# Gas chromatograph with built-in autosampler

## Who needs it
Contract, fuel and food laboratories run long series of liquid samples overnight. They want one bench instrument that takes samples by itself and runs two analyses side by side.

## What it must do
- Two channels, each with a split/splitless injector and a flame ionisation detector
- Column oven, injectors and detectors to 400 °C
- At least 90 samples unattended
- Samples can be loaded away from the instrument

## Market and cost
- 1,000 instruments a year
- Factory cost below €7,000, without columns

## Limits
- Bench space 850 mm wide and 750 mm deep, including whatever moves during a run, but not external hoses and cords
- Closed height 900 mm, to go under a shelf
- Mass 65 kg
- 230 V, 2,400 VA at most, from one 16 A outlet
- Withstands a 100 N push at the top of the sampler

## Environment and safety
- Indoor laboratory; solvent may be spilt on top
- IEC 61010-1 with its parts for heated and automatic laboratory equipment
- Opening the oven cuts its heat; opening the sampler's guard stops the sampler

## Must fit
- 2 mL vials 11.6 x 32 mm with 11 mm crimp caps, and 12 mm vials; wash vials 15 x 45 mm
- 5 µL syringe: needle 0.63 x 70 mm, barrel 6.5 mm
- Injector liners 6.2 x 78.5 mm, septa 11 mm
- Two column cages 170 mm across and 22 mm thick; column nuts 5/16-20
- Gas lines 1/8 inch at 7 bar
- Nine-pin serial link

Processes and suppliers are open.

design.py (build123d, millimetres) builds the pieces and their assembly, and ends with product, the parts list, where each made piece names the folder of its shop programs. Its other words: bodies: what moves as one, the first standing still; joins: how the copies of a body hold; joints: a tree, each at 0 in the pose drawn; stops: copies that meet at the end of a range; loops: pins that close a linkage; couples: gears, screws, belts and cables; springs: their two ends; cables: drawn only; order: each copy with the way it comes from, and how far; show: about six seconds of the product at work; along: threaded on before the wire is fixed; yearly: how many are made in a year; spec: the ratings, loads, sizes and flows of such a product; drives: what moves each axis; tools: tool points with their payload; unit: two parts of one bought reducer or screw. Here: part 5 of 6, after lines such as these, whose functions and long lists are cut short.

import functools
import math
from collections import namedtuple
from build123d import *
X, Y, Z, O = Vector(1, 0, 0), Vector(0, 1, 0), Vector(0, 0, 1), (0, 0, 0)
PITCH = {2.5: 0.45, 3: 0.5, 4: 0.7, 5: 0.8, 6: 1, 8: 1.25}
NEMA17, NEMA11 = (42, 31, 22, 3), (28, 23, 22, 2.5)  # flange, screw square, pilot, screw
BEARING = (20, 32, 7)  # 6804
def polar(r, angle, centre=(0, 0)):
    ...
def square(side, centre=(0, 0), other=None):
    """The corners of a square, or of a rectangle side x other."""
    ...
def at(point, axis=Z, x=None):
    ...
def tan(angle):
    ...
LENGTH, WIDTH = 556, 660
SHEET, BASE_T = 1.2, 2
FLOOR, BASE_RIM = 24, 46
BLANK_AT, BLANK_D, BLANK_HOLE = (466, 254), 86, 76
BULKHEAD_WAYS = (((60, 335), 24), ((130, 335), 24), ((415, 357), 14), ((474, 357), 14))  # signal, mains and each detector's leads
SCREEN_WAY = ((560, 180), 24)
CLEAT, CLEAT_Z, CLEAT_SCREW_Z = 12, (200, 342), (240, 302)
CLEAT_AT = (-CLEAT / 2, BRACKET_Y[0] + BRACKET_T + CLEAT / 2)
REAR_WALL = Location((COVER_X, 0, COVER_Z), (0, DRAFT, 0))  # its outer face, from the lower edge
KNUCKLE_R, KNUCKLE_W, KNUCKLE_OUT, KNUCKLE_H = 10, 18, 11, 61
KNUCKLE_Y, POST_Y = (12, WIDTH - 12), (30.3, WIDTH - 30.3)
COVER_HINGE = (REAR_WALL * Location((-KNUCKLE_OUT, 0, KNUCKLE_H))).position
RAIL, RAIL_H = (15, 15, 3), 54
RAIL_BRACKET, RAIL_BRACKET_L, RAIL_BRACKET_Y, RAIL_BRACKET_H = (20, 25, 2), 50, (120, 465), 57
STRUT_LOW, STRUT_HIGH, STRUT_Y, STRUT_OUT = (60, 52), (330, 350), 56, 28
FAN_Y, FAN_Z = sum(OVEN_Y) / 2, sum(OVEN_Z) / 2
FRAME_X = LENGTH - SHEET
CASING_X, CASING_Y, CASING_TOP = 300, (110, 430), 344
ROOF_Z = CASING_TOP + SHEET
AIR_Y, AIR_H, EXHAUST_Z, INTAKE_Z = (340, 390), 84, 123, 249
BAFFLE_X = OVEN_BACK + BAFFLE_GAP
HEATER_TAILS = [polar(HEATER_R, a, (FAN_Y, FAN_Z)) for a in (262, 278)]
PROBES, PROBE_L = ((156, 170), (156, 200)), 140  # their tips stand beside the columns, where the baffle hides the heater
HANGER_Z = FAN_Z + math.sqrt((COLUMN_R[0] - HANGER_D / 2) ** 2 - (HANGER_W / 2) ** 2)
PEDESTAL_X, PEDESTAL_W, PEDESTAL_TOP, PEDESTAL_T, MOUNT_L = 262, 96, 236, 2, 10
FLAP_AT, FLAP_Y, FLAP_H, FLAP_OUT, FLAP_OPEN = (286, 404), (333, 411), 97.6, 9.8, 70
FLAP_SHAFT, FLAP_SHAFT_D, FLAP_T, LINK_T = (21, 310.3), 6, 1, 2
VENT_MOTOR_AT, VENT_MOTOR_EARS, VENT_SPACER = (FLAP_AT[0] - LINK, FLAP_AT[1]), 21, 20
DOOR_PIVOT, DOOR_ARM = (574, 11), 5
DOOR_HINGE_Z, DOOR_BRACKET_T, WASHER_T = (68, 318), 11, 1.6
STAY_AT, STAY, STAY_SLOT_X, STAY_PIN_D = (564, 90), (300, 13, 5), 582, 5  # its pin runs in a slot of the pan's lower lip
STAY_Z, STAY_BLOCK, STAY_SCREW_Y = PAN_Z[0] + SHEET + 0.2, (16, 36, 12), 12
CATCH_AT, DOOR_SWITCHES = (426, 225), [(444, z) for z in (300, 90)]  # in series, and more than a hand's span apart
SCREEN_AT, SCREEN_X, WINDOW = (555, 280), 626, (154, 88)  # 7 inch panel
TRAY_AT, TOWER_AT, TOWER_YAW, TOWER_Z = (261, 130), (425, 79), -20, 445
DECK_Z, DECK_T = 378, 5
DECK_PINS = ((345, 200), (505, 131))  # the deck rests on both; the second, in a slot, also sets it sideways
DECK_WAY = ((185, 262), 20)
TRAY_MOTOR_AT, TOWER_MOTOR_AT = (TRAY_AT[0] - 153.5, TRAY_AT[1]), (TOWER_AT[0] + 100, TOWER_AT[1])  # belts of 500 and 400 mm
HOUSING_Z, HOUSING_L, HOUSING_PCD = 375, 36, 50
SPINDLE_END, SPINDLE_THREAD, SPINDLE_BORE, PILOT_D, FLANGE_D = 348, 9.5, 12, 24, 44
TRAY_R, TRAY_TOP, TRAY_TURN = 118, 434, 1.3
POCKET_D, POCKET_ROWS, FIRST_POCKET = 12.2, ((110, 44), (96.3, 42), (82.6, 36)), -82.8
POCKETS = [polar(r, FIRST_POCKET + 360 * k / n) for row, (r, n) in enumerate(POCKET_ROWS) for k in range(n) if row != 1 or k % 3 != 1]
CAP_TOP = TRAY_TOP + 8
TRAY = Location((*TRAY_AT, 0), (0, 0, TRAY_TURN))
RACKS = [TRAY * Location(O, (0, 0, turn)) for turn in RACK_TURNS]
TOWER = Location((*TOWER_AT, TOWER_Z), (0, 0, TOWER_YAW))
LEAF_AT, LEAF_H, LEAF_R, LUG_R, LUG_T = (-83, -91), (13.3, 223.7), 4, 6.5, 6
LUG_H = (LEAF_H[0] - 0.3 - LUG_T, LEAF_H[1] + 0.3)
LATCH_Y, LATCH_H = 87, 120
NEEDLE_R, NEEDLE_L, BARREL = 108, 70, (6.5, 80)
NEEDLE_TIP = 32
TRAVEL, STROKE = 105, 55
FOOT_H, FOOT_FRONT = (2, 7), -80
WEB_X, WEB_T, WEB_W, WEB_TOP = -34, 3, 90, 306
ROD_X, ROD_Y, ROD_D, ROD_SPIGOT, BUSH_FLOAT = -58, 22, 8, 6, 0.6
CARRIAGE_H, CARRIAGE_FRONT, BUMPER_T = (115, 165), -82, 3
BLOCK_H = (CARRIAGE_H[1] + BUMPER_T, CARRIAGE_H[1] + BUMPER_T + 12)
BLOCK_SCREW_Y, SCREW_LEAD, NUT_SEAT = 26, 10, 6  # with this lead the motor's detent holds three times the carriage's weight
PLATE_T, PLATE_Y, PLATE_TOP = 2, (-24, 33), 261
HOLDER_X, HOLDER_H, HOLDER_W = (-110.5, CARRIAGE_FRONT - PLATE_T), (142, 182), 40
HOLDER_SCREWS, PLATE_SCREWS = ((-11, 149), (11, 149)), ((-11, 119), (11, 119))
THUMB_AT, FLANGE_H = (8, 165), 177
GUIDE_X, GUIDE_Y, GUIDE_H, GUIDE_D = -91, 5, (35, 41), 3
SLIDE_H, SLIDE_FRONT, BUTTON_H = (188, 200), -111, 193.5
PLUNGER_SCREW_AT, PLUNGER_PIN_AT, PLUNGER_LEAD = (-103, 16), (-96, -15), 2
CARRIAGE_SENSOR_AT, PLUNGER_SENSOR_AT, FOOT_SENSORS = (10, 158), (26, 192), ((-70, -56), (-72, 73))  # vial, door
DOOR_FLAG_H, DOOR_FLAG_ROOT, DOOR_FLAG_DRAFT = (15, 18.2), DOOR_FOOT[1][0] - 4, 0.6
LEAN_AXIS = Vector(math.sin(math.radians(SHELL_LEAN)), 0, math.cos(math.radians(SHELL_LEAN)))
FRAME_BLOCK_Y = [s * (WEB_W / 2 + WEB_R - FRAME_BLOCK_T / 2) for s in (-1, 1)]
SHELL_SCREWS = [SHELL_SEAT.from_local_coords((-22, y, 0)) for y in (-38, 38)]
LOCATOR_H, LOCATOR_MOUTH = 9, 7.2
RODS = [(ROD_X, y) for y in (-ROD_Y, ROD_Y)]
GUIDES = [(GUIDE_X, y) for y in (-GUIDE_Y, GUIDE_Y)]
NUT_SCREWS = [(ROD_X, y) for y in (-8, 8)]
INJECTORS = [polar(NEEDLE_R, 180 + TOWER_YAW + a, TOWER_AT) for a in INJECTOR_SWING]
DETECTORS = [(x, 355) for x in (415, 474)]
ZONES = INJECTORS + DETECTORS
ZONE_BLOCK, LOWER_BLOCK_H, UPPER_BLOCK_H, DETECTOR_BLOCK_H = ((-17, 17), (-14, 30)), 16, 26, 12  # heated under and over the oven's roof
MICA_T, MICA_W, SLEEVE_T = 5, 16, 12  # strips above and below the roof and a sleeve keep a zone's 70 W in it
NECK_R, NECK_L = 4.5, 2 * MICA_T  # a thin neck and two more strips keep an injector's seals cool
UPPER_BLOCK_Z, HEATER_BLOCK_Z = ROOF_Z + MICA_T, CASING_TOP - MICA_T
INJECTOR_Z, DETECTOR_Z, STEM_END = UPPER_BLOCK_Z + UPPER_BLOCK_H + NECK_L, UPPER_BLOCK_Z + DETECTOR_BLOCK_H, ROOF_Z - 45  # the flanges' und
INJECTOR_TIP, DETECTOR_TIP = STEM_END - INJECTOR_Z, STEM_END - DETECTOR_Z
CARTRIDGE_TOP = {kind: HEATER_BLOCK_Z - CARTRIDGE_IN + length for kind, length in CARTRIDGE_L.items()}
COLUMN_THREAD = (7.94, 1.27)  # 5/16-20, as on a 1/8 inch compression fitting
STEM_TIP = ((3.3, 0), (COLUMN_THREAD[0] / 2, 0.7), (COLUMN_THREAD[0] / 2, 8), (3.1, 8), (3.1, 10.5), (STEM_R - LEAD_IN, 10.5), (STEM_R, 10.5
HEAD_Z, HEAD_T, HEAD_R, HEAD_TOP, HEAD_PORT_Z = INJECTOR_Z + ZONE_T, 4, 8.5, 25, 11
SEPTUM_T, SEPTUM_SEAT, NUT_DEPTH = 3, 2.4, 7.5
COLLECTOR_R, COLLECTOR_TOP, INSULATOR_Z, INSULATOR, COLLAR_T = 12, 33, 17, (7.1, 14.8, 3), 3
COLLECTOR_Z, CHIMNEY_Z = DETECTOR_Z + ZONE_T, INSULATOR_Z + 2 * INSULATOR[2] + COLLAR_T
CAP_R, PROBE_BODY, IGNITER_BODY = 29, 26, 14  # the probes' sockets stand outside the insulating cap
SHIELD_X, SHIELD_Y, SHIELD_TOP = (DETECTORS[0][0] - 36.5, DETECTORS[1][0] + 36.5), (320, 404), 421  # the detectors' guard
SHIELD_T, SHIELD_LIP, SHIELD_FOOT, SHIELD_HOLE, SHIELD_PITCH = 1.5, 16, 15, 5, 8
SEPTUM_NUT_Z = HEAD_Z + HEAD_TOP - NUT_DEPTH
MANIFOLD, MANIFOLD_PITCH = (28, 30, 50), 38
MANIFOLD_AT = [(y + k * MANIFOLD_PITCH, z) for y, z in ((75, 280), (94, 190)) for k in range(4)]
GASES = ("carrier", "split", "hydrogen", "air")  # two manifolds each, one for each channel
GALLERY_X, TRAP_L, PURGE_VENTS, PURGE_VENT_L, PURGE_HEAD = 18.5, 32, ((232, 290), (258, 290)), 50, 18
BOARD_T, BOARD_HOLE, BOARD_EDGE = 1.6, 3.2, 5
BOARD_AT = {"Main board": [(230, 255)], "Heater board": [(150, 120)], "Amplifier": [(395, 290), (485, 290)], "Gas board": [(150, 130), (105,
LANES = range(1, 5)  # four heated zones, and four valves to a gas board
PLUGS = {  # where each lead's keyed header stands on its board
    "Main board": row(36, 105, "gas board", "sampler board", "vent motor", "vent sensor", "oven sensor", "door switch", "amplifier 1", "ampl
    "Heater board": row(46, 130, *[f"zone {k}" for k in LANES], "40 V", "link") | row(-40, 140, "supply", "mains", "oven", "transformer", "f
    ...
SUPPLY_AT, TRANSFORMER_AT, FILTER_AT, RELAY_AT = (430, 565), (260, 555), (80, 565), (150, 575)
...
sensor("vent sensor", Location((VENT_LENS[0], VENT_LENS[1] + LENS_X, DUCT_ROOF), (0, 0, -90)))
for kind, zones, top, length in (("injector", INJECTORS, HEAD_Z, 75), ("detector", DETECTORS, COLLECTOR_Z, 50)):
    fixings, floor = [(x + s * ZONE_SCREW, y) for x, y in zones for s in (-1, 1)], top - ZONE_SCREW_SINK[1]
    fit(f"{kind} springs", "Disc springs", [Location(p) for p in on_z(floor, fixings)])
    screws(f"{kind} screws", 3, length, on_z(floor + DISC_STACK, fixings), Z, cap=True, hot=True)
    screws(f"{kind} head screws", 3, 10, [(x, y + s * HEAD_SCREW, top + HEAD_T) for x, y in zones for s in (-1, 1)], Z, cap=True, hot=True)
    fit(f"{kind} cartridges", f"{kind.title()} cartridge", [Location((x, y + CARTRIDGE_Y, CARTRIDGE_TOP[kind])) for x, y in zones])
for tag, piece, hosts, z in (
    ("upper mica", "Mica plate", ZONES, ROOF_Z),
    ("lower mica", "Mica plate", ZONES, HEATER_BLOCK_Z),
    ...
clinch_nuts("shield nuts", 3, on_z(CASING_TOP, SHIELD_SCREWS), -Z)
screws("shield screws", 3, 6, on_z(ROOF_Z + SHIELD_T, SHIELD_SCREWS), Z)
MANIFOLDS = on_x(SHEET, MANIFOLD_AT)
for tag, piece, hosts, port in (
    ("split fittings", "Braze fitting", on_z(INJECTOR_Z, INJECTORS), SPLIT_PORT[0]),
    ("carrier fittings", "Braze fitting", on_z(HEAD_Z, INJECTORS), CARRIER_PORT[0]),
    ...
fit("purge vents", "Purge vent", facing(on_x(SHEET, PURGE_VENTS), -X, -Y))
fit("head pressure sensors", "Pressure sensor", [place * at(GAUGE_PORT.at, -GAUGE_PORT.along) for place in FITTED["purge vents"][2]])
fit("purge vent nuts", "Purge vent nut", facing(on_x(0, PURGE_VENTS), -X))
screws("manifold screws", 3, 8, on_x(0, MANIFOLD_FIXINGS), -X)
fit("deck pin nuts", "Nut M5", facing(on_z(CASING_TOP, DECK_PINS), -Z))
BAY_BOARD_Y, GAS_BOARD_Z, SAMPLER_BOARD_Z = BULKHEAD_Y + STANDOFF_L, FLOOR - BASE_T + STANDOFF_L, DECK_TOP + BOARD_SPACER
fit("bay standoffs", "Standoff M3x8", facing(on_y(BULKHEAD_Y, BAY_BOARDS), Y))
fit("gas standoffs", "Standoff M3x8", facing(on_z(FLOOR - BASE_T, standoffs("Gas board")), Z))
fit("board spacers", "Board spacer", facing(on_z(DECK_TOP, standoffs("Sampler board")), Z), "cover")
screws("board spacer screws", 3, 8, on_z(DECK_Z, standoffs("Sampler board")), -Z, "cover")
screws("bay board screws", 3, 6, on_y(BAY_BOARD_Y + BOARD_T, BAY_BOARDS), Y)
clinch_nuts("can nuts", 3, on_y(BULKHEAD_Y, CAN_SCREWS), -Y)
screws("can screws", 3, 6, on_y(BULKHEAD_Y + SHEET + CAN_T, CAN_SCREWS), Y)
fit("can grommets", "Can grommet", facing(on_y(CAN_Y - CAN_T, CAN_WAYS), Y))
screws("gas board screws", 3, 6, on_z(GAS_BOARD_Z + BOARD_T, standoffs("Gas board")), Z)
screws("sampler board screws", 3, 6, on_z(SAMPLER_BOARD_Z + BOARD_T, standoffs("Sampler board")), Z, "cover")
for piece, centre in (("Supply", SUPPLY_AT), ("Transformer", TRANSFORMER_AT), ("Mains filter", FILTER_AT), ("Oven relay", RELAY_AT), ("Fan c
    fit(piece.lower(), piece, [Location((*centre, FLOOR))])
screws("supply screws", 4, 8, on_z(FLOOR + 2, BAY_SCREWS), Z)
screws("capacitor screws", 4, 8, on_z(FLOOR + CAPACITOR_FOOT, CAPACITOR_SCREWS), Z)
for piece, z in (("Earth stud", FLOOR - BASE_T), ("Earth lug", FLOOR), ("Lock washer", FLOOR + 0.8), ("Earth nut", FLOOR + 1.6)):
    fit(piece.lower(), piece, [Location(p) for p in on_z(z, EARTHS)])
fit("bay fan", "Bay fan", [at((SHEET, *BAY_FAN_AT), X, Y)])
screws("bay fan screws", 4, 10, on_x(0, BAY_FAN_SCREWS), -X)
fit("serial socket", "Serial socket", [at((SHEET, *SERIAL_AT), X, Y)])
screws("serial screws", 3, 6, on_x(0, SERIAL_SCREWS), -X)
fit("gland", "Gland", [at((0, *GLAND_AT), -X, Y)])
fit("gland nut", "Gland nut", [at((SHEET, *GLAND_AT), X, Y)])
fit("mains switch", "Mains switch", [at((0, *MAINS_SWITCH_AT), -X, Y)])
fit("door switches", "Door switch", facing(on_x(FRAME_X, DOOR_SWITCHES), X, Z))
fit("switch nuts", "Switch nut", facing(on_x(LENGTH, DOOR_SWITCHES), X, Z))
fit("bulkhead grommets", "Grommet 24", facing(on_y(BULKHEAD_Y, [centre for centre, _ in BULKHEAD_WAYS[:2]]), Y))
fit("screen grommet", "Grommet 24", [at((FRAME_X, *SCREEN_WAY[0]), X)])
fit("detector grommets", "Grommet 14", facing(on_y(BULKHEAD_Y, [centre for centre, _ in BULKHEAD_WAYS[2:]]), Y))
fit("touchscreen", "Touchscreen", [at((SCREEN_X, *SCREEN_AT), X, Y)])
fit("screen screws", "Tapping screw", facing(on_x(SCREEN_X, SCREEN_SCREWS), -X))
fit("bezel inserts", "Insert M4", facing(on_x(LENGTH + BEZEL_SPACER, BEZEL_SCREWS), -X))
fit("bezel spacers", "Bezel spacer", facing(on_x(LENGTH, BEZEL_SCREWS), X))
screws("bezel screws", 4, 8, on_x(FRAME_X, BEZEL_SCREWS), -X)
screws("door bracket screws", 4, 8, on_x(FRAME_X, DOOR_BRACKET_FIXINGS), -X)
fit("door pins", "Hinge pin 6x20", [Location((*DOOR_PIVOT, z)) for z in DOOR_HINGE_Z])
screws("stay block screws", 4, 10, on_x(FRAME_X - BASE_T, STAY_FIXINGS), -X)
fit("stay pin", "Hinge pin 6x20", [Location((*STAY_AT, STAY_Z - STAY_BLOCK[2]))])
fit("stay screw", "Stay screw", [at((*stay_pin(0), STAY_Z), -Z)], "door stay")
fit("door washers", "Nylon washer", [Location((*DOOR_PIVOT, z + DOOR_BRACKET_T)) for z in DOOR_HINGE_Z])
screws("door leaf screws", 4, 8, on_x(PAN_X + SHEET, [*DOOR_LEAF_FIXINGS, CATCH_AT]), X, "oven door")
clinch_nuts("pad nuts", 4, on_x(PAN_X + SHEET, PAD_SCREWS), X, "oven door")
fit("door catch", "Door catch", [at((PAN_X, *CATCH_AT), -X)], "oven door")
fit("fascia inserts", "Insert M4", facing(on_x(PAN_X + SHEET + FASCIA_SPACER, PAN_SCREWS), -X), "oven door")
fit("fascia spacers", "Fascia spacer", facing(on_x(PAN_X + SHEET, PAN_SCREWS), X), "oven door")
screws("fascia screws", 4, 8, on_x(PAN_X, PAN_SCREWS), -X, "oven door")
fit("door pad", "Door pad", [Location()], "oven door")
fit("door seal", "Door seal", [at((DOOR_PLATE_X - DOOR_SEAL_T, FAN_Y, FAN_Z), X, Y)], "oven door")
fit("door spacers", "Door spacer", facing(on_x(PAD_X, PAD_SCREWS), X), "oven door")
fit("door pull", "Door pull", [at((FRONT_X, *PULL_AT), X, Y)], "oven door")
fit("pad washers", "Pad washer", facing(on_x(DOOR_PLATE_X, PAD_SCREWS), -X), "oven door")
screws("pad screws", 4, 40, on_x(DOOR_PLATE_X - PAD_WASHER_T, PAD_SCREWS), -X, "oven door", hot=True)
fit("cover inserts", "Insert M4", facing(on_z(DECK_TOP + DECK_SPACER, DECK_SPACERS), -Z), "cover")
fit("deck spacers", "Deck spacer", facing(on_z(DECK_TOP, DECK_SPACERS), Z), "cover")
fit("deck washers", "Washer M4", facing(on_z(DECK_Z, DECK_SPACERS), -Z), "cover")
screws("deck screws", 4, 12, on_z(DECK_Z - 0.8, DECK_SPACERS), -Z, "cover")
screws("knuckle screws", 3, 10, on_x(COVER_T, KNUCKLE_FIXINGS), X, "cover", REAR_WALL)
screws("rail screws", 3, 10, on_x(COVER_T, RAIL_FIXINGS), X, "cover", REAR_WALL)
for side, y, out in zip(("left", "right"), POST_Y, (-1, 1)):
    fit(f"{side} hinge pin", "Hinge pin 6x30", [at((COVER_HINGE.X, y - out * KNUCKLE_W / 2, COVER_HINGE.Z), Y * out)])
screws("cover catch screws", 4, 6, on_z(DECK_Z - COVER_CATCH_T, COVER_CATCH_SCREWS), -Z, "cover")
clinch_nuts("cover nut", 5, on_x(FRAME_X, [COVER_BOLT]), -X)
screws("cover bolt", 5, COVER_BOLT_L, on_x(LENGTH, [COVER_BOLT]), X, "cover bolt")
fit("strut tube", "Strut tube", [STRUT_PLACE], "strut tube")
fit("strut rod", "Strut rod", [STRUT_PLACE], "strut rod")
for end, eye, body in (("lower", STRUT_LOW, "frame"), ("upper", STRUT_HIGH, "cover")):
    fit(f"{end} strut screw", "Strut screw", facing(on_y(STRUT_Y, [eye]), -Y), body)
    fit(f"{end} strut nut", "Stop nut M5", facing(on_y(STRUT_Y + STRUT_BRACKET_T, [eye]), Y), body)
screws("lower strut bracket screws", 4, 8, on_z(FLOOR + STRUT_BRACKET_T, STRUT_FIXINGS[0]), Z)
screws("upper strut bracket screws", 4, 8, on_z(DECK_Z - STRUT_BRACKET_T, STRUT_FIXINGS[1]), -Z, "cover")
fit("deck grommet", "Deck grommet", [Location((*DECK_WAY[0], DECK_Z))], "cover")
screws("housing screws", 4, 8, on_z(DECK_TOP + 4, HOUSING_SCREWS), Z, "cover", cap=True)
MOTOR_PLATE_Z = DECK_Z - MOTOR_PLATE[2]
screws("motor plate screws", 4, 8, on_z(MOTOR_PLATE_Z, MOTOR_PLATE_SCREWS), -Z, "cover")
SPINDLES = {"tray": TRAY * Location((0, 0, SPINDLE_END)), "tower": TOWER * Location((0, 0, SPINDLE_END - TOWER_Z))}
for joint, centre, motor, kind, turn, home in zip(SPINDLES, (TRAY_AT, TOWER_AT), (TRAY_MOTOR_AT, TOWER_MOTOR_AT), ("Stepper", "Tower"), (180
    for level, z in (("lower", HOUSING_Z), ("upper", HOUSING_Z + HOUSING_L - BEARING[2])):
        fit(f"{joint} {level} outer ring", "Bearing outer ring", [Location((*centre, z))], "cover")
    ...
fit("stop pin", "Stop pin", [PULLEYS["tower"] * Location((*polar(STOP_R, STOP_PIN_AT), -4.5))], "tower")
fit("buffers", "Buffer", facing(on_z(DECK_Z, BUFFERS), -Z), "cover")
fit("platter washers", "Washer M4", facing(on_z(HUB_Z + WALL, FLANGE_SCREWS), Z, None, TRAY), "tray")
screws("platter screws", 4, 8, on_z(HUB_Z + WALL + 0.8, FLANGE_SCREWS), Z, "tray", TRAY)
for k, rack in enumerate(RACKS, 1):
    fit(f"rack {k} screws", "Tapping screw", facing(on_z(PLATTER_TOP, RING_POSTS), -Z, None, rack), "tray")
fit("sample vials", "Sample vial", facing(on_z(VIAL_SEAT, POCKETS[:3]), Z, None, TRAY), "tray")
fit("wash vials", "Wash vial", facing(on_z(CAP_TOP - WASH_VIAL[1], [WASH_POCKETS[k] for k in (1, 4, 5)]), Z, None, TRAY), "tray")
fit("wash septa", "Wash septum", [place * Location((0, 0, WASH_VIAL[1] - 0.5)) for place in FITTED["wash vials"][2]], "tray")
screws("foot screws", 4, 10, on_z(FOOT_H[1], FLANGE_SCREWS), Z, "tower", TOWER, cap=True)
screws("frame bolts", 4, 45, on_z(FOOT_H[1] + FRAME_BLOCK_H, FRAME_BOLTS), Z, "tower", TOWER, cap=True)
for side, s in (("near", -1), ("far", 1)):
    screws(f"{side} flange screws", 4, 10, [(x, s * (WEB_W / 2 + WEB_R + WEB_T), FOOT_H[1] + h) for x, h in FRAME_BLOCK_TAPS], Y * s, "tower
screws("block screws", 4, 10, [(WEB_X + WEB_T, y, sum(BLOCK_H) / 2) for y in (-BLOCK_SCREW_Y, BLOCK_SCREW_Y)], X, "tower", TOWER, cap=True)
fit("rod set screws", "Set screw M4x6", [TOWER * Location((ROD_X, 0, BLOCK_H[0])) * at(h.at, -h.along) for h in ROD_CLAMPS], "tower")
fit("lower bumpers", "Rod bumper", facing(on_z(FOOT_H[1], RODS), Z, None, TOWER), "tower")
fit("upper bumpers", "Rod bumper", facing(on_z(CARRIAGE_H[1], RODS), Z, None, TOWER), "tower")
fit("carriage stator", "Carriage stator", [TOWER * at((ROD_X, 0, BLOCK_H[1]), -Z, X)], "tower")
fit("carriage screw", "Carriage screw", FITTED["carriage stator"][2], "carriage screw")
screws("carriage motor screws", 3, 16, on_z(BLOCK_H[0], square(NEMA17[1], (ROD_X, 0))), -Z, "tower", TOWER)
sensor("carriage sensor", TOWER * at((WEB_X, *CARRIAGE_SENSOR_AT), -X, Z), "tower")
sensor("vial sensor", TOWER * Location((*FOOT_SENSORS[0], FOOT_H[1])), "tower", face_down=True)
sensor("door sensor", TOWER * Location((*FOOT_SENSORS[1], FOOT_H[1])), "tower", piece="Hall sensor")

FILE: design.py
fit("shell inserts", "Insert M4", facing(SHELL_SCREWS, -LEAN_AXIS, None, TOWER), "tower")
screws("shell screws", 4, 8, [p - LEAN_AXIS * WEB_T for p in SHELL_SCREWS], -LEAN_AXIS, "tower", TOWER)
fit("lower door pin", "Hinge pin 3x14", [TOWER * at((*LEAF_AT, LUG_H[0]), Z)], "tower")
fit("upper door pin", "Hinge pin 3x14", [TOWER * at((*LEAF_AT, LUG_H[1] + LUG_T), -Z)], "tower")
fit("shell magnet", "Magnet", [TOWER * at((LATCH_X, LATCH_Y, LATCH_H), -X)], "tower")
fit("door magnet", "Magnet", [TOWER * at((DOOR_EDGE, LATCH_Y, LATCH_H), X)], "tower door")
FLAG_TOP = Location((DOOR_FLAG_ROOT, FOOT_SENSORS[1][1], DOOR_FLAG_H[1]), (0, DOOR_FLAG_DRAFT, 0))
fit("flag magnet", "Magnet", [TOWER * FLAG_TOP * Location((FOOT_SENSORS[1][0] - 3 - DOOR_FLAG_ROOT, 0, 0))], "tower door")

# carriage and syringe
for level, h, way in zip(("lower", "upper"), CARRIAGE_H, (Z, -Z)):
    for kind, rod in zip(("Rod", "Floating"), RODS):
        fit(f"{level} {kind.lower()} bush", f"{kind} bush", facing(on_z(h, [rod]), way, X, TOWER), "carriage")
fit("carriage nut", "Carriage nut", [TOWER * Location((ROD_X, 0, CARRIAGE_H[1] - NUT_SEAT))], "carriage")
screws("nut screws", 3, 8, on_z(CARRIAGE_H[1] - NUT_SEAT + 3.5, NUT_SCREWS), Z, "carriage", TOWER)
screws("plate screws", 3, 8, on_x(HOLDER_X[1], PLATE_SCREWS), -X, "carriage", TOWER)
screws("holder screws", 3, 35, on_x(HOLDER_X[0], HOLDER_SCREWS), -X, "carriage", TOWER, cap=True)
fit("plunger stator", "Plunger stator", [TOWER * at((*PLUNGER_SCREW_AT, PLATE_TOP), -Z, X)], "carriage")
fit("plunger screw", "Plunger screw", FITTED["plunger stator"][2], "plunger screw")
screws("plunger motor screws", 2.5, 5, on_z(PLATE_TOP - PLATE_T, square(NEMA11[1], PLUNGER_SCREW_AT)), -Z, "carriage", TOWER)
sensor("plunger sensor", TOWER * at((HOLDER_X[1], *PLUNGER_SENSOR_AT), -X, Z), "carriage", 10)
clinch_nuts("plate nut", 3, [PLATE_NUT], X, "carriage", TOWER)
fit("guide pin", "Dowel 4x90", [TOWER * at((*PLUNGER_PIN_AT, PLATE_TOP), -Z)], "carriage")
fit("pin bumper", "Pin bumper", [TOWER * Location((*PLUNGER_PIN_AT, SLIDE_H[1] + STROKE))], "carriage")
fit("plunger nut", "Plunger nut", [TOWER * Location((*PLUNGER_SCREW_AT, SLIDE_H[1]))], "plunger")
NEEDLE = TOWER * Location((-NEEDLE_R, 0, NEEDLE_TIP))
fit("syringe", "Syringe", [NEEDLE], "carriage")
fit("plunger", "Plunger", [NEEDLE], "plunger")
fit("thumbscrew", "Thumbscrew", [TOWER * at((-NEEDLE_R - BARREL[0] / 2, *THUMB_AT), -X)], "carriage")


def times(shape, places):
    return [place * shape for place in places]


def standing(z, points, frame=Location()):
    return [frame * Location(p) for p in on_z(z, points)]


def bay_places(name):
    return facing(on_y(BAY_BOARD_Y, BOARD_AT[name]), Y, -X)


KNUCKLES = [REAR_WALL * at((-KNUCKLE_OUT, y + KNUCKLE_W / 2, KNUCKLE_H), -Y, X) for y in KNUCKLE_Y]

if __name__ == "__main__":
    assembly = Compound(children=[
        Location() * make_base_pan(),  # Base pan-1
        *times(make_rear_support(), SUPPORTS["rear"]),  # Rear support
        *times(make_middle_support(), SUPPORTS["middle"]),  # Middle support
        *times(make_front_support(), SUPPORTS["front"]),  # Front support
        Location() * make_left_panel(),  # Left panel-1
        Location((0, WIDTH - SHEET, 0)) * make_right_panel(),  # Right panel-1
        at((BLANK_AT[0], 0, BLANK_AT[1]), -Y) * make_blank(),  # Blank-1
        Location() * make_rear_panel(),  # Rear panel-1
        Location() * make_notch_guard(),  # Notch guard-1
        Location() * make_front_frame(),  # Front frame-1
        Location() * make_bulkhead(),  # Bulkhead-1
        Location() * make_bay_lid(),  # Bay lid-1
        Location() * make_amplifier_can(),  # Amplifier can-1
        Location() * make_rear_bracket(),  # Rear bracket-1
        Location((*CLEAT_AT, CLEAT_Z[0])) * make_cleat(),  # Cleat-1
        Location() * make_top_cover(),  # Top cover-1
        Location() * make_hatch(),  # Hatch-1
        KNUCKLES[0] * make_left_knuckle(),  # Left knuckle-1
        KNUCKLES[1] * make_right_knuckle(),  # Right knuckle-1
        *times(make_hinge_post(), facing([(COVER_HINGE.X, y + KNUCKLE_W / 2, COVER_HINGE.Z) for y in POST_Y], -Y, X)),  # Hinge post
        REAR_WALL * Location((-RAIL_BRACKET[2] - RAIL[0] / 2, sum(RAIL_BRACKET_Y) / 2, RAIL_H), (0, 0, 90)) * make_rear_rail(),  # Rear rail-1
        *times(make_rail_bracket(), [REAR_WALL * Location((-RAIL_BRACKET[0] / 2, y, RAIL_BRACKET_H), (0, 0, 90)) for y in RAIL_BRACKET_Y]),  # Rail bracket
        *times(make_strut_bracket(), [Location((STRUT_LOW[0], STRUT_Y, FLOOR)), Location((STRUT_HIGH[0], STRUT_Y, DECK_Z), (0, 180, 0))]),  # Strut bracket
        Location() * make_cover_catch(),  # Cover catch-1
        Location() * make_door_fascia(),  # Door fascia-1
        Location() * make_door_pan(),  # Door pan-1
        Location() * make_door_plate(),  # Door plate-1
        *times(make_door_bracket(), [Location((*DOOR_PIVOT, z)) for z in DOOR_HINGE_Z]),  # Door bracket
        *times(make_door_leaf(), [Location((*DOOR_PIVOT, z)) for z in DOOR_LEAF_Z]),  # Door leaf
        at((*STAY_AT, STAY_Z), Z, Vector(stay_pin(0)) - Vector(STAY_AT)) * make_door_stay(),  # Door stay-1
        Location((*STAY_AT, STAY_Z - STAY_BLOCK[2] / 2)) * make_stay_block(),  # Stay block-1
        Location() * make_bezel(),  # Bezel-1
        Location() * make_liner_floor(),  # Liner floor-1
        Location() * make_liner_roof(),  # Liner roof-1
        Location() * make_liner_back(),  # Liner back-1
        Location() * make_intake_pan(),  # Intake pan-1
        at((SLEEVE_END, sum(AIR_Y) / 2, INTAKE_Z), X, Y) * make_intake_sleeve(),  # Intake sleeve-1
        at((SLEEVE_END, sum(AIR_Y) / 2, EXHAUST_Z), X, Y) * make_exhaust_sleeve(),  # Exhaust sleeve-1

        *times(make_casing_side(), [Location(), Location((0, sum(CASING_Y), FLOOR + CASING_TOP), (180, 0, 0))]),  # Casing side
        Location() * make_casing_back(),  # Casing back-1
        Location() * make_oven_roof(),  # Oven roof-1
        at((BAFFLE_X, FAN_Y, FAN_Z), X, Y) * make_baffle(),  # Baffle-1
        Location((BAFFLE_X - 3, FAN_Y, HANGER_Z)) * make_hanger(),  # Column hanger-1
        IMPELLER * make_impeller(),  # Impeller-1
        IMPELLER * make_impeller_hub(),  # Impeller hub-1
        Location() * make_pedestal(),  # Pedestal-1
        Location() * make_duct(),  # Exhaust duct-1
        Location() * make_duct_divider(),  # Duct divider-1
        *times(make_flap(), [Location((*FLAP_AT, z)) for z in (EXHAUST_Z, INTAKE_Z)]),  # Flap
        Location((*FLAP_AT, FLAP_SHAFT[0])) * make_flap_shaft(),  # Flap shaft-1
        *times(make_crank(), CRANKS),  # Crank
        Location((CRANK_PINS[0] + CRANK_PINS[1]) / 2 + Z * 0.1) * make_link(),  # Link-1
        *times(make_injector_body(), standing(INJECTOR_Z, INJECTORS)),  # Injector body
        *times(make_injector_head(), standing(HEAD_Z, INJECTORS)),  # Injector head
        *times(make_septum_nut(), standing(SEPTUM_NUT_Z, INJECTORS)),  # Septum nut
        *times(make_detector_base(), standing(DETECTOR_Z, DETECTORS)),  # Detector base
        *times(make_collector(), standing(COLLECTOR_Z, DETECTORS)),  # Collector
        *times(make_collector_tube(), standing(COLLECTOR_Z + INSULATOR_Z + INSULATOR[2], DETECTORS)),  # Collector tube
        *times(make_chimney(), standing(COLLECTOR_Z + CHIMNEY_Z, DETECTORS)),  # Chimney
        Location() * make_detector_guard(),  # Detector guard-1
        *times(make_upper_block(), standing(INJECTOR_Z - NECK_L, INJECTORS)),  # Upper block
        *times(make_detector_block(), standing(DETECTOR_Z, DETECTORS)),  # Detector block
        *times(make_heater_block(), standing(HEATER_BLOCK_Z, ZONES)),  # Heater block
        *times(make_nut_plate(), standing(HEATER_BLOCK_Z - LOWER_BLOCK_H, ZONES)),  # Nut plate
        *times(make_manifold(), map(Location, MANIFOLDS)),  # Manifold
        Location((0, 0, DECK_Z)) * make_deck(),  # Deck-1
        *times(make_deck_pin(), standing(ROOF_Z, DECK_PINS)),  # Deck pin
        *times(make_housing(), standing(HOUSING_Z, (TRAY_AT, TOWER_AT))),  # Bearing housing
        *times(make_bearing_spacer(), standing(HOUSING_Z + BEARING[2], (TRAY_AT, TOWER_AT))),  # Bearing spacer
        *times(make_motor_plate(), standing(MOTOR_PLATE_Z, (TRAY_MOTOR_AT, TOWER_MOTOR_AT))),  # Motor plate
        SPINDLES["tray"] * make_tray_spindle(),  # Tray spindle-1
        SPINDLES["tower"] * make_tower_spindle(),  # Tower spindle-1
        TRAY * make_platter(),  # Platter-1
        *times(make_vial_ring(), RACKS),  # Vial ring
        *times(make_ring_floor(), RACKS),  # Ring floor
        TRAY * make_tray_centre(),  # Tray centre-1
        TOWER * Location((0, 0, FOOT_H[0])) * make_tower_foot(),  # Tower foot-1
        TOWER * make_tower_frame(),  # Tower frame-1
        *times(make_frame_block(), standing(FOOT_H[1], [(0, y) for y in FRAME_BLOCK_Y], TOWER)),  # Frame block
        *times(make_rod(), standing(FOOT_H[1], RODS, TOWER)),  # Guide rod
        TOWER * Location((ROD_X, 0, BLOCK_H[0])) * make_rod_block(),  # Rod block-1
        TOWER * Location((ROD_X, 0, CARRIAGE_H[0])) * make_carriage(),  # Carriage-1
        TOWER * make_syringe_plate(),  # Syringe plate-1
        TOWER * make_syringe_holder(),  # Syringe holder-1
        TOWER * make_plunger_slide(),  # Plunger slide-1
        TOWER * Location((-NEEDLE_R, 0, GUIDE_H[0])) * make_guide_foot(),  # Needle guide-1
        TOWER * Location((-NEEDLE_R, 0, GUIDE_H[0] - LOCATOR_H)) * make_locator(),  # Vial locator-1
        *times(make_guide_rod(), standing(GUIDE_H[0], GUIDES, TOWER)),  # Needle guide rod
        *times(make_guide_spring(), standing(GUIDE_H[1], GUIDES, TOWER)),  # Guide spring
        TOWER * make_tower_shell(),  # Tower shell-1
        TOWER * make_tower_door(),  # Tower door-1
        TOWER * Location((*LEAF_AT, LEAF_H[0])) * make_hinge_leaf(),  # Hinge leaf-1
        *times(make_main_board(), bay_places("Main board")),  # Main board
        *times(make_heater_board(), bay_places("Heater board")),  # Heater board
        *times(make_amplifier(), bay_places("Amplifier")),  # Amplifier
        *times(make_gas_board(), standing(GAS_BOARD_Z, BOARD_AT["Gas board"])),  # Gas board
        *times(make_sampler_board(), standing(SAMPLER_BOARD_Z, BOARD_AT["Sampler board"])),  # Sampler board
        *copies("Foot pad"),  # Foot pad
        *copies("Rivet 4x4"),  # Rivet 4x4
        *copies("Clinch nut M4"),  # Clinch nut M4
        *copies("Rivet 4x3.2"),  # Rivet 4x3.2
        *copies("Rivet 4x2.4"),  # Rivet 4x2.4
        *copies("Panel screw"),  # Panel screw
        *copies("Panel washer"),  # Panel washer
        *copies("Panel stud"),  # Panel stud
        *copies("Clinch nut M5"),  # Clinch nut M5
        *copies("Screw M4x8"),  # Screw M4x8
        *copies("Floor insulation"),  # Floor insulation
        *copies("Roof insulation"),  # Roof insulation
        *copies("Rear insulation"),  # Rear insulation
        *copies("Side insulation"),  # Side insulation
        *copies("Duct insulation"),  # Duct insulation
        *copies("Intake insulation"),  # Intake insulation
        *copies("Oven heater"),  # Oven heater
        *copies("Baffle spacer"),  # Baffle spacer
        *copies("Stainless screw M4x8"),  # Stainless screw M4x8
        *copies("Clinch nut M6"),  # Clinch nut M6
        *copies("Oven sensor"),  # Oven sensor
        *copies("Oven cut-out"),  # Oven cut-out
        *copies("Column"),  # Column
        *copies("Fan stator"),  # Fan stator
        *copies("Fan rotor"),  # Fan rotor
        *copies("Motor mount"),  # Motor mount
        *copies("Set screw M4x6"),  # Set screw M4x6
        *copies("Flap bush"),  # Flap bush
        *copies("Flap seal"),  # Flap seal
        *copies("Clinch nut M3"),  # Clinch nut M3
        *copies("Motor spacer"),  # Motor spacer
        *copies("Vent stator"),  # Vent stator
        *copies("Vent rotor"),  # Vent rotor
        *copies("Screw M3x6"),  # Screw M3x6
        *copies("Set screw M3x4"),  # Set screw M3x4
        *copies("Link screw"),  # Link screw
        *copies("Optical sensor"),  # Optical sensor
        *copies("Hall sensor"),  # Hall sensor
        *copies("Screw M3x8"),  # Screw M3x8
        *copies("Disc springs"),  # Disc springs
        *copies("Cap screw M3x75"),  # Cap screw M3x75
        *copies("Cap screw M3x50"),  # Cap screw M3x50
        *copies("Cap screw M3x10"),  # Cap screw M3x10
        *copies("Mica plate"),  # Mica plate
        *copies("Zone sleeve"),  # Zone sleeve
        *copies("Detector sleeve"),  # Detector sleeve
        *copies("Detector cap"),  # Detector cap
        *copies("Injector cartridge"),  # Injector cartridge
        *copies("Detector cartridge"),  # Detector cartridge
        *copies("Column nut"),  # Column nut
        *copies("Ferrule"),  # Ferrule
        *copies("Liner"),  # Liner
        *copies("Liner seal"),  # Liner seal
        *copies("Septum"),  # Septum
        *copies("Jet"),  # Jet
        *copies("Insulator"),  # Insulator
        *copies("Braze fitting"),  # Braze fitting
        *copies("Signal probe"),  # Signal probe
        *copies("Igniter"),  # Igniter
        *copies("Polariser"),  # Polariser
        *copies("Tube fitting"),  # Tube fitting
        *copies("Split trap"),  # Split trap
        *copies("Gas inlet"),  # Gas inlet
        *copies("Valve"),  # Valve
        *copies("Pressure sensor"),  # Pressure sensor
        *copies("Port plug"),  # Port plug
        *copies("Purge vent"),  # Purge vent
        *copies("Purge vent nut"),  # Purge vent nut
        *copies("Nut M5"),  # Nut M5
        *copies("Standoff M3x8"),  # Standoff M3x8
        *copies("Board spacer"),  # Board spacer
        *copies("Supply"),  # Supply
        *copies("Transformer"),  # Transformer
        *copies("Mains filter"),  # Mains filter
        *copies("Oven relay"),  # Oven relay
        *copies("Fan capacitor"),  # Fan capacitor
        *copies("Earth stud"),  # Earth stud
        *copies("Earth lug"),  # Earth lug
        *copies("Lock washer"),  # Lock washer
        *copies("Earth nut"),  # Earth nut
        *copies("Bay fan"),  # Bay fan
        *copies("Screw M4x10"),  # Screw M4x10
        *copies("Serial socket"),  # Serial socket
        *copies("Gland"),  # Gland
        *copies("Gland nut"),  # Gland nut
        *copies("Mains switch"),  # Mains switch
        *copies("Door switch"),  # Door switch
        *copies("Switch nut"),  # Switch nut
        *copies("Grommet 24"),  # Grommet 24
        *copies("Grommet 14"),  # Grommet 14
        *copies("Can grommet"),  # Can grommet
        *copies("Touchscreen"),  # Touchscreen
        *copies("Tapping screw"),  # Tapping screw
        *copies("Insert M4"),  # Insert M4
        *copies("Bezel spacer"),  # Bezel spacer
        *copies("Hinge pin 6x20"),  # Hinge pin 6x20
        *copies("Stay screw"),  # Stay screw
        *copies("Nylon washer"),  # Nylon washer
        *copies("Door catch"),  # Door catch
        *copies("Screw M4x6"),  # Screw M4x6
        *copies("Door pad"),  # Door pad
        *copies("Door spacer"),  # Door spacer
        *copies("Fascia spacer"),  # Fascia spacer
        *copies("Door seal"),  # Door seal
        *copies("Door pull"),  # Door pull
        *copies("Pad washer"),  # Pad washer
        *copies("Stainless screw M4x40"),  # Stainless screw M4x40
        *copies("Deck spacer"),  # Deck spacer
        *copies("Screw M4x12"),  # Screw M4x12
        *copies("Screw M3x10"),  # Screw M3x10
        *copies("Hinge pin 6x30"),  # Hinge pin 6x30
        *copies("Screw M5x20"),  # Screw M5x20
        *copies("Strut tube"),  # Strut tube
        *copies("Strut rod"),  # Strut rod
        *copies("Strut screw"),  # Strut screw
        *copies("Stop nut M5"),  # Stop nut M5
        *copies("Deck grommet"),  # Deck grommet
        *copies("Cap screw M4x8"),  # Cap screw M4x8
        *copies("Bearing outer ring"),  # Bearing outer ring
        *copies("Bearing inner ring"),  # Bearing inner ring
        *copies("Large pulley"),  # Large pulley
        *copies("Dog screw"),  # Dog screw
        *copies("Stop pin"),  # Stop pin
        *copies("Buffer"),  # Buffer
        *copies("Wave spring"),  # Wave spring
        *copies("Dowel 4x8"),  # Dowel 4x8
        *copies("Locknut"),  # Locknut
        *copies("Stepper stator"),  # Stepper stator
        *copies("Stepper rotor"),  # Stepper rotor
        *copies("Tower stator"),  # Tower stator
        *copies("Tower rotor"),  # Tower rotor
        *copies("Small pulley"),  # Small pulley
        *copies("Tray belt"),  # Tray belt
        *copies("Tower belt"),  # Tower belt
        *copies("Washer M4"),  # Washer M4
        *copies("Sample vial"),  # Sample vial
        *copies("Wash vial"),  # Wash vial
        *copies("Wash septum"),  # Wash septum
        *copies("Cap screw M4x10"),  # Cap screw M4x10
        *copies("Cap screw M4x45"),  # Cap screw M4x45
        *copies("Rod bumper"),  # Rod bumper
        *copies("Carriage stator"),  # Carriage stator
        *copies("Carriage screw"),  # Carriage screw
        *copies("Screw M3x16"),  # Screw M3x16
        *copies("Hinge pin 3x14"),  # Hinge pin 3x14
        *copies("Magnet"),  # Magnet
        *copies("Rod bush"),  # Rod bush
        *copies("Floating bush"),  # Floating bush
        *copies("Carriage nut"),  # Carriage nut
        *copies("Cap screw M3x35"),  # Cap screw M3x35
        *copies("Plunger stator"),  # Plunger stator
        *copies("Plunger screw"),  # Plunger screw
        *copies("Screw M2.5x5"),  # Screw M2.5x5
        *copies("Dowel 4x90"),  # Dowel 4x90
        *copies("Pin bumper"),  # Pin bumper
        *copies("Plunger nut"),  # Plunger nut
        *copies("Syringe"),  # Syringe
        *copies("Plunger"),  # Plunger
        *copies("Thumbscrew"),  # Thumbscrew
    ])


# ================================================================ the product
THREADS = {
    "Deck pin": [stub(5, 7)],
    **{f"{joint} spindle": [thread(True, 20, O, (0, 0, SPINDLE_THREAD), 1)] for joint in ("Tray", "Tower")},
    **{piece: [thread(True, COLUMN_THREAD[0], (0, 0, tip), (0, 0, tip + STEM_TIP[2][1]), COLUMN_THREAD[1])] for piece, tip in (("Injector body", INJECTOR_TIP), ("Detector base", DETECTOR_TIP))},
    "Injector head": [thread(True, 14, (0, 0, HEAD_OUTLINE[6][1]), (0, 0, HEAD_TOP), 1)],
    "Chimney": [thread(True, CHIMNEY_THREAD.d, O, (0, 0, CHIMNEY[2][1]), 1)],
    "Septum nut": [thread(False, 14, O, (0, 0, NUT_DEPTH), 1)],
    "Collector": [thread(False, CHIMNEY_THREAD.d, CHIMNEY_THREAD.at, (0, 0, COLLECTOR_TOP - CHIMNEY_THREAD.depth), 1)],
    "Needle guide rod": [thread(True, GUIDE_D, O, (0, 0, GUIDE_T))],
    "Needle guide": [thread(False, GUIDE_D, h.at, Vector(h.at) - Z * GUIDE_T) for h in GUIDE_HOLES[1:]],
}


def made(material, finish, *pieces, **more):
    return {piece: {"folder": piece.lower().replace(" ", "_"), "material": material, "finish": finish, **more, **({"threads": THREADS[piece]} if piece in THREADS else {})} for piece in pieces}


def every(*tags):
    return [name for tag in tags for name in named(tag)]


def both(*pieces):
    return [f"{piece}-{k}" for piece in pieces for k in (1, 2)]

def body(name, *own):
    return [*own, *every(*[tag for tag, (_, carrier, _) in FITTED.items() if carrier == name])]


def join(kind, tag, *hosts):
    """Each copy of a set to one host, or to the hosts in turn."""
    hosts = every(*hosts)
    return [[name, hosts[k % len(hosts)], kind] for k, name in enumerate(named(tag))]


def put(way, travel, *tags):
    return {"put": every(*tags), "from": list(way), "travel": travel}


def lay(*tags):
    return {"put": every(*tags)}


def steer(tag, *path):
    return {"put": every(tag), "path": [list(move) for move in path]}


def drive(*tags, travel=20):
    """Sets that go in along their own axes."""
    return [put(FITTED[tag][2][0].z_axis.direction, travel, tag) for tag in tags]


def group(name, *steps):
    return {"group": name, "steps": list(steps)}


def tower_point(x, y, h):
    return list((TOWER * Location((x, y, h))).position)


def hinge(name, on, moves, point, axis=Z, **more):
    return {"name": name, "type": "hinge", "on": on, "moves": moves, "at": list(point), "axis": list(axis), **more}


def slide(name, on, moves, point, span, axis=Z, **more):
    return {"name": name, "type": "slide", "on": on, "moves": moves, "at": list(point), "axis": list(axis), "range": span, **more}


FORWARD = X.rotate(Axis.Z, 180 + TOWER_YAW)
LEANING = LEAN_AXIS.rotate(Axis.Z, TOWER_YAW)
WHITE_PAINT, WHITE_PLASTIC, BLACK_ANODISED = "#eef1f5 paint", "#eef1f5 plastic", "#18181a anodised"

# the needle over the outer row, and the tray's turn that brings the third vial under it
APART = math.dist(TRAY_AT, TOWER_AT)
SAMPLE_HEADING = math.degrees(math.atan2(TRAY_AT[1] - TOWER_AT[1], TRAY_AT[0] - TOWER_AT[0]) - math.acos((APART**2 + NEEDLE_R**2 - POCKET_ROWS[0][0] ** 2) / (2 * APART * NEEDLE_R)))
SAMPLE_AT = polar(NEEDLE_R, SAMPLE_HEADING, TOWER_AT)
SAMPLE_TURN = math.degrees(math.atan2(SAMPLE_AT[1] - TRAY_AT[1], SAMPLE_AT[0] - TRAY_AT[0]) - math.atan2(POCKETS[2][1], POCKETS[2][0])) - TRAY_TURN
LOCATOR_Z = TOWER_Z + GUIDE_H[0] - LOCATOR_H
TO_CAP, TO_WASH, TO_SEPTUM = (LOCATOR_Z + LOCATOR_MOUTH - flat - top for flat, top in ((CAP_FLAT, CAP_TOP), (6.9, CAP_TOP), (CAP_FLAT, SEPTUM_NUT_Z + SEPTUM_NUT[7][1])))


def dip(lands, depth, seconds, plunger):
    """The guide lands, the needle goes on through it, the plunger works, and all comes up again."""
    landed = {"move": {"carriage": -lands, "needle guide": 0}, "seconds": seconds}
    return [landed, {"move": {"carriage": -depth, "needle guide": depth - lands}, "seconds": seconds}, *[{"move": {"plunger": p}, "seconds": 0.5} for p in plunger], landed, {"move": {"carriage": 0}, "seconds": seconds}]


def joint_steps(joint, k):
    """A bearing housing with its two bearings, a motor on its plate, and a spindle with its dowel."""
    rings = lambda level: (f"{joint} {level} outer ring", f"{joint} {level} inner ring")
    return [
        group(f"{joint} bearings", lay(f"Bearing housing-{k}"), put(-Z, 10, f"{joint} wave spring"), put(-Z, 10, *rings("lower")), put(Z, 35, f"Bearing spacer-{k}"), put(Z, 10, *rings("upper"))),
        group(f"{joint} drive", lay(f"{joint} stator", f"{joint} rotor"), put(-Z, 30, f"Motor plate-{k}"), *drive(f"{joint} motor screws"), put(-Z, 25, f"{joint} pinion"), *drive(f"{joint} pinion screw")),
        group(f"{joint} spindle", lay(f"{joint.title()} spindle-1"), *drive(f"{joint} dowel", travel=6)),
    ]


SUPPORT_COPIES = both("Rear support", "Middle support", "Front support")
BRAZED = {
    host: [named(f"{gas} fittings")[k] for gas in gases]
    for piece, gases in (("Injector body", ["split"]), ("Detector base", ["hydrogen", "air"]), ("Injector head", ["carrier", "purge"]))
    for k, host in enumerate(both(piece))
}
BUSHES = [f"{level} {kind} bush" for level in ("lower", "upper") for kind in ("rod", "floating")]


def all_of(piece, count):
    return [f"{piece}-{k + 1}" for k in range(count)]


def brazed_steps(host):
    ways = {name: place.z_axis.direction for tag in FITTED for name, place in zip(named(tag), FITTED[tag][2])}
    return group(host.lower(), lay(host), *[put(ways[fitting], 6, fitting) for fitting in BRAZED[host]])


def collector_steps(k):
    lower, upper = (named(f"{level} insulators")[k - 1] for level in ("lower", "upper"))
    return group(f"collector {k}", lay(f"Collector-{k}"), put(Z, 20, lower), put(Z, 25, f"Collector tube-{k}"), put(Z, 15, upper), put(Z, 10, f"Chimney-{k}"))


def spindle_steps(joint, pulley):
    return [put(Z, 70, f"@{joint} spindle"), put(-Z, 35, pulley), put(-Z, 15, f"{joint} locknut"), *drive(f"{joint} pulley screw", travel=12), {"put": named(f"{joint} belt"), "in_place": "threaded"}]


def flow(gas, bar, start, end):
    return {"of": gas, "bar": bar, "in": list(start), "out": list(end), "bore": 0.5}


BOLT_BACK = 8  # frees the cover
UNBOLTED = {"cover bolt": 360 * BOLT_BACK / PITCH[5]}


BOARD_PLACES = {
    **{name: bay_places(name)[0] for name in ("Main board", "Heater board")},
    **{f"Amplifier {k}": place for k, place in enumerate(bay_places("Amplifier"), 1)},
    **{f"Gas board {k}": place for k, place in enumerate(standing(GAS_BOARD_Z, BOARD_AT["Gas board"]), 1)},
    "Sampler board": standing(SAMPLER_BOARD_Z, BOARD_AT["Sampler board"])[0],
}
XH_PITCH, MAINS_PITCH = 2.5, 7.62  # JST XH headers and the mains terminals
SIGNAL_WAY, MAINS_WAY, *DETECTOR_WAYS = (centre for centre, _ in BULKHEAD_WAYS)
BROWN, BLUE, EARTH, GREY, BRAID = "brown rubber", "blue rubber", "#9fbf20 rubber", "grey rubber", "#d8d2c0 mica and glass braid"
MAINS_CORD = (
    (-75, 629, 62), (-125, 640, 41), (-186, 640, 23), (-242, 640, 51), (-224, 630, 101), (-212, 630, 168), (-260, 635, 212), (-324, 640, 181), (-347, 640, 124), (-324, 628, 89),
    (-247, 616, 116), (-175, 616, 114), (-135, 630, 88), (-108, 664, 78), (-138, 684, 92), (-200, 666, 110), (-282, 656, 112), (-344, 656, 92), (-364, 648, 60), (-358, 640, 24), (-350, 660, 5),
)


def plug(board, name, rise, pin=0):
    """A lead's first two points: its header, and where it turns above it; a single wire starts at its own pin, so far from the middle."""
    x, y = PLUGS[board.rstrip(" 12")][name]
    return [tuple((BOARD_PLACES[board] * Location((x + pin, y, BOARD_T + h))).position) for h in (5 if pin else 0, rise)]


def lead(d, finish, *way):
    """Straight runs joined by bends of 3.5 diameters; a word names the body that holds the points after it."""
    carrier, held = "frame", []
    for item in way:
        if isinstance(item, str):
            carrier = item
        else:
            held.append((carrier, Vector(item)))
    runs = [b - a for (_, a), (_, b) in zip(held, held[1:])]
    through = [(*held[0], runs[0])]
    for (carrier, corner), before, after in zip(held[1:], runs, runs[1:]):
        back = min(max(3.5 * d, 8) * tan(before.get_angle(after) / 2) + 0.5, 0.49 * before.length, 0.49 * after.length)
        through += [(carrier, corner - before.normalized() * back, before), (carrier, corner + after.normalized() * back, after)]
    return {"d": d, "finish": finish, "through": [[carrier, list(p), list(run.normalized())] for carrier, p, run in (*through, (*held[-1], runs[-1]))]}


def draped(d, finish, *points):
    """A cord that lies in free curves."""
    ways = [Vector(points[min(k + 1, len(points) - 1)]) - Vector(points[max(k - 1, 0)]) for k in range(len(points))]
    return {"d": d, "finish": finish, "through": [["frame", list(p), list(way.normalized())] for p, way in zip(points, ways)]}


def out_of_bay(board, name, rise, way, offset, y, pin=0):
    """From a header, across the bay and through a grommet of the bulkhead."""
    start, turn = plug(board, name, rise, pin)
    x, z = way[0] + offset[0], way[1] + offset[1]
    return [start, turn, (x, turn[1], z), (x, y, z)]


def in_bay(d, finish, source, *way):
    return lead(d, finish, *plug(*source), *way)


def sampler_lead(name, k, *way):
    """From the stepper board down through the deck and along its underside."""
    start, turn = plug("Sampler board", name, 20 + k % 3 * 3)
    x, y = polar(5.5, 40 * k, DECK_WAY[0])
    lane = DECK_WAY[0][0] - 12 + 3 * k
    return lead(2.5, RUBBER, "cover", start, turn, (x, y, turn[2]), (x, y, DECK_Z - 8), (lane, y - 40, DECK_Z - 8), *[(lane, *p[1:]) if p[0] is None else p for p in way])


def tower_lead(name, k, *way):
    """The same, and on up the hollow spindle; the last points are the tower's own."""
    u, v = polar(3.2, 60 * k)
    low, (x, y) = 312 + 3 * k, tower_point(u, v, 0)[:2]
    inside = [p if isinstance(p, str) else tower_point(*p) for p in ((u, v, way[0]), *way[1:])]
    return sampler_lead(name, k, (None, y - 6, DECK_Z - 8), (None, y - 6, low), (x, y, low), (x, y, DECK_Z), "tower", *inside)


def port(zone, hole, reach, z):
    return tuple(Vector(*zone, z) + Vector(hole.at) - hole.along * reach)


def outlet(gas, k, inside=0):
    """The mouth of the fitting or trap on a channel's manifold."""
    y, z = MANIFOLD_AT[2 * GASES.index(gas) + k]
    return SHEET + GALLERY_X, y, z + MANIFOLD[2] / 2 + (TRAP_L if gas == "split" else 12) - inside


GAS_PORTS = {"split": (SPLIT_PORT[0], INJECTOR_Z), "carrier": (CARRIER_PORT[0], HEAD_Z), "purge": (PURGE_PORT[0], HEAD_Z), "air": (AIR_PORT_HOLES[0], DETECTOR_Z), "hydrogen": (HYDROGEN_PORT[0], DETECTOR_Z)}
GAS_LINES = [(gas, k) for k in (0, 1) for gas in ("split", "carrier", "purge")] + [(gas, k) for k in (1, 0) for gas in ("air", "hydrogen")]


def gas_end(gas, k, reach):
    hole, z = GAS_PORTS[gas]
    return port((DETECTORS if gas in GASES[2:] else INJECTORS)[k], hole, reach, z)


def gas_tube(gas, k, lane):
    """1/16 inch stainless tube from the rear panel, under the deck and over the oven's roof to a zone's fitting."""
    start = [(SHEET + PURGE_VENT_L + out, *PURGE_VENTS[k]) for out in (0, 18)] if gas == "purge" else [outlet(gas, k)]
    (x, y, _), end, over = start[-1], gas_end(gas, k, 20), ROOF_Z + 11
    return lead(1.6, STEEL, *start, (x, y, over), (x + 50, lane, over), (368, lane, over), (368, lane, end[2]), (end[0], lane, end[2]), end, gas_end(gas, k, 12))


def zone_lead(k, side):
    kind, z = ("injector", INJECTOR_Z + 16.5) if ZONES[k] in INJECTORS else ("detector", DETECTOR_Z + SLEEVE_T + 6)
    x, y, lane = CARTRIDGES[k][0] + 1.2 * side, CARTRIDGES[k][1], 409 + 5 * k + side
    aside = [(325 + 5 * k, lane, z), (325 + 5 * k, 280 + 5 * k + side, z), (x, 280 + 5 * k + side, z)] if ZONES[k] in INJECTORS else [(x, lane, z)]
    return lead(1.6, BRAID, *out_of_bay("Heater board", f"zone {k + 1}", 44 + 4 * k + side, MAINS_WAY, polar(7.5, 25 + 40 * k + 10 * side), lane, XH_PITCH * (side / 2 - 1)), (175, lane, z), *aside, (x, y, z), (x, y, CARTRIDGE_TOP[kind] + 6))


def detector_lead(k, name, angle):
    hole, z, reach = (IGNITER_PORT, COLLECTOR_Z + CHIMNEY_Z, IGNITER_BODY) if name == "igniter" else (COLLECTOR_PORTS[name], COLLECTOR_Z, PROBE_BODY)
    far, end = (port(DETECTORS[k], hole, out, z) for out in (reach + 14, reach))
    low = min(far[2], SHIELD_TOP - SHIELD_LIP - 12)  # under the guard's lip
    return lead(2.5, BRAID, *out_of_bay(f"Amplifier {k + 1}", name, 26, DETECTOR_WAYS[k], polar(3, angle), 438), (far[0], 420, low), *[(*far[:2], low)] * (low < far[2]), far, end)


def gas_lead(name, k, hole, reach, x):
    start, turn = plug(f"Gas board {k // len(LANES) + 1}", f"{name} {k % len(LANES) + 1}", 40)
    if name == "sensor" and GASES[k // 2] == "split":
        end = (FITTED["head pressure sensors"][2][k % 2] * Location((0, 0, reach))).position
        return lead(2.5, RUBBER, start, turn, (end.X, end.Y, 150), end)
    y, z = MANIFOLD_AT[k][0], MANIFOLD_AT[k][1] + hole.at[2]
    return lead(2.5, RUBBER, start, turn, (x, y, 150), (x, y, z), (SHEET + MANIFOLD[0] + reach, y, z))


def bay_link(a, b):
    return lead(4, GREY, *plug(*a), *plug(*b)[::-1])


CORD_END = (14, *GLAND_AT)
FILTER_IN, FILTER_OUT = ([(FILTER_AT[0] + u, FILTER_AT[1] + v, 52) for u in (-12, 12)] for v in (30, -30))
SWITCH_IN, SWITCH_OUT = ([(MAINS_SWITCH[2], MAINS_SWITCH_AT[0] + u, MAINS_SWITCH_AT[1] + v) for v in (-6, 6)] for u in (7, -7))
TAIL_ENDS, PROBE_ENDS = on_x(CASING_X - 12, HEATER_TAILS), on_x(PROBE_X - 10, PROBES)
CUT_OUT_ENDS = [(PROBE_ENDS[1][0], PROBES[1][0], PROBES[1][1] + z) for z in (3, -3)]
RELAY_ENDS = [(RELAY_AT[0] + x, RELAY_AT[1] + y, FLOOR + 23) for x, y in ((-14, -12), (14, -12), (0, 12))]  # load, load, input
LUG_ENDS = [(x, y + 14, FLOOR + 2) for x, y in EARTHS]
SWITCH_ENDS = [[(FRAME_X - 6, y, z + v) for v in (5.5, -5.5)] for y, z in DOOR_SWITCHES]  # above, below

# Supply rails
#   230 V 10.4 A  cord, filter with a fuse in each pole, and two-pole switch to the heater board; earth to its own stud in the base; a second stud earths the fan motor
#   40 V 7 A      transformer to the heater board, for the four zones
#   24 V 6 A      enclosed supply to the main board, and by four-core links (24 V, 0 V, serial pair) to the other boards and the screen
#   5 V 0.5 A     a converter on each board, for its controller and sensors
# Heater board   relays K1 and K2 break live and neutral of all heating and the fan; solid-state relays switch the fan motor (0.4 A, with its run capacitor) and the four cartridges (1.8 A);
#                a MOSFET works the oven relay on the base, which switches the oven heater (7 A) in series with the cut-out probe; the zones' Pt100s are read on 18 bits
# Main board     vent stepper (ULN2003, 0.2 A) and its sensor, the oven's four-wire Pt100 against a reference resistor, bay fan, serial socket; either door switch drops K1 and K2
# Sampler board  A4988 drivers for tray and tower (1/16 step, 1.2 A), carriage (1/4 step, 1.2 A) and plunger (1/4 step, 0.6 A); the tower's encoder, four home sensors and the vial sensor;
#                the door's Hall switch disables all four drivers. There are no brakes and no stop button.
# Gas boards     a MOSFET for each valve (0.1 A), an 18-bit input for each pressure sensor. Carrier, hydrogen and air are metered through restrictors;
#                the split valves hold the injectors' pressure, read on the purge lines, which carry only 3 mL/min; they shut for a splitless injection, and vent through their rear fittings
# Amplifiers     the collector tube's current by coaxial lead, in three ranges up to 20 uA; -200 V to the jet's tip by a lead of its own; a MOSFET for the igniter; both lie in an earthed can
CABLES = [
    draped(8.5, RUBBER, CORD_END, (-8, *GLAND_AT), (-26, *GLAND_AT), (-40, *GLAND_AT), *MAINS_CORD),
    *[way for k, colour in enumerate((BROWN, BLUE)) for way in (
        lead(3, colour, CORD_END, (46, 628 - 4 * k, 66), (FILTER_IN[k][0], 622, 52), FILTER_IN[k]),
        lead(3, colour, FILTER_OUT[k], (FILTER_OUT[k][0], 518, 52), (FILTER_OUT[k][0], 518, 95), (FILTER_OUT[k][0], *SWITCH_IN[k][1:]), SWITCH_IN[k]),
        in_bay(3, colour, ("Heater board", "mains", 44, MAINS_PITCH * (k - 0.5)), (60, *SWITCH_OUT[k][1:]), SWITCH_OUT[k]),
    )],
    lead(3, EARTH, CORD_END, (EARTHS[0][0], 620, 66), (EARTHS[0][0], 616, FLOOR + 3), LUG_ENDS[0]),
    lead(3, EARTH, LUG_ENDS[1], (EARTHS[1][0], FAN_Y + 4, FLOOR + 2), (EARTHS[1][0], FAN_Y, FAN_Z - 40)),
    in_bay(5, RUBBER, ("Heater board", "transformer", 56), (180, 545, 80), (TRANSFORMER_AT[0] - 52.5, 545, 80)),
    in_bay(5, GREY, ("Heater board", "40 V", 40), (170, 575, 100), (TRANSFORMER_AT[0] - 52.5, 575, 100)),
    in_bay(5, RUBBER, ("Heater board", "supply", 36), (322, 498, 45), (322, 540, 45), (SUPPLY_AT[0] - 79.5, 556, 45)),
    in_bay(5, GREY, ("Main board", "24 V", 40), (365, 580, 160), (365, 580, FLOOR + 30)),
    bay_link(("Main board", "heater board", 34), ("Heater board", "link", 34)),
    *[bay_link(("Main board", f"amplifier {k}", 46 + 8 * k), (f"Amplifier {k}", "link", 46 + 8 * k)) for k in (1, 2)],
    in_bay(4, GREY, ("Main board", "serial", 30), (150, SERIAL_AT[0], SERIAL_AT[1]), (SHEET + 12, *SERIAL_AT)),
    in_bay(2.5, RUBBER, ("Main board", "bay fan", 70), (60, BAY_FAN_AT[0] - 30, 262), (SHEET + 25, BAY_FAN_AT[0] - 25, 262)),
    in_bay(4, GREY, ("Main board", "screen", 60), (500, *SCREEN_WAY[0]), (590, *SCREEN_WAY[0]), (590, SCREEN_AT[0], 250), (SCREEN_X, SCREEN_AT[0], 250)),
    # oven
    in_bay(2.5, RUBBER, ("Heater board", "oven relay", 50), (*RELAY_ENDS[2][:2], 90), RELAY_ENDS[2]),
    in_bay(3, BROWN, ("Heater board", "oven", 44, -MAINS_PITCH / 2), (*RELAY_ENDS[0][:2], 80), RELAY_ENDS[0]),
    lead(3, BRAID, RELAY_ENDS[1], (*RELAY_ENDS[1][:2], 110), *[(MAINS_WAY[0] - 5, y, MAINS_WAY[1] - 4) for y in (520, 300)], (250, PROBES[1][0], 300), (250, *CUT_OUT_ENDS[0][1:]), CUT_OUT_ENDS[0]),
    lead(3, BRAID, CUT_OUT_ENDS[1], (262, PROBES[1][0] + 8, CUT_OUT_ENDS[1][2]), (262, 200, 150), (276, 200, TAIL_ENDS[0][2]), (276, 240, TAIL_ENDS[0][2]), TAIL_ENDS[0]),
    lead(3, BRAID, *out_of_bay("Heater board", "oven", 62, MAINS_WAY, (0, -6), 306, MAINS_PITCH / 2), (160, 300, 270), (276, 300, 270), (276, 300, 120), (272, TAIL_ENDS[1][1], TAIL_ENDS[1][2] + 5), TAIL_ENDS[1]),
    lead(5, RUBBER, *out_of_bay("Heater board", "fan", 50, MAINS_WAY, (4, -2), FAN_Y), (MAINS_WAY[0] + 4, FAN_Y, FAN_Z), (PEDESTAL_X - MOUNT_L - 80, FAN_Y, FAN_Z)),
    lead(5, RUBBER, (*CAPACITOR_AT, FLOOR + CAPACITOR[2]), (*CAPACITOR_AT, FAN_Z - 15), (PEDESTAL_X - MOUNT_L - 80, CAPACITOR_AT[1], FAN_Z - 15)),  # two cores, which put the capacitor in series with the auxiliary winding
    *[zone_lead(k, side) for k in range(len(ZONES)) for side in (-1, 1)],
    lead(3, BRAID, *out_of_bay("Main board", "oven sensor", 26, SIGNAL_WAY, (4, -5), 290), (200, PROBES[0][0], 270), (200, *PROBES[0]), PROBE_ENDS[0]),
    lead(3, RUBBER, *out_of_bay("Main board", "vent motor", 29, SIGNAL_WAY, (6.5, 0), VENT_MOTOR_AT[1]), (100, VENT_MOTOR_AT[1], 345), (VENT_MOTOR_AT[0] - 16, VENT_MOTOR_AT[1], 345)),
    lead(2.5, RUBBER, *out_of_bay("Main board", "vent sensor", 23, SIGNAL_WAY, (0, -7), 436), *on_z(DUCT_ROOF + 3, [(100, VENT_SENSOR_SCREW[1]), (VENT_LENS[0] - 3.5, VENT_SENSOR_SCREW[1])])),
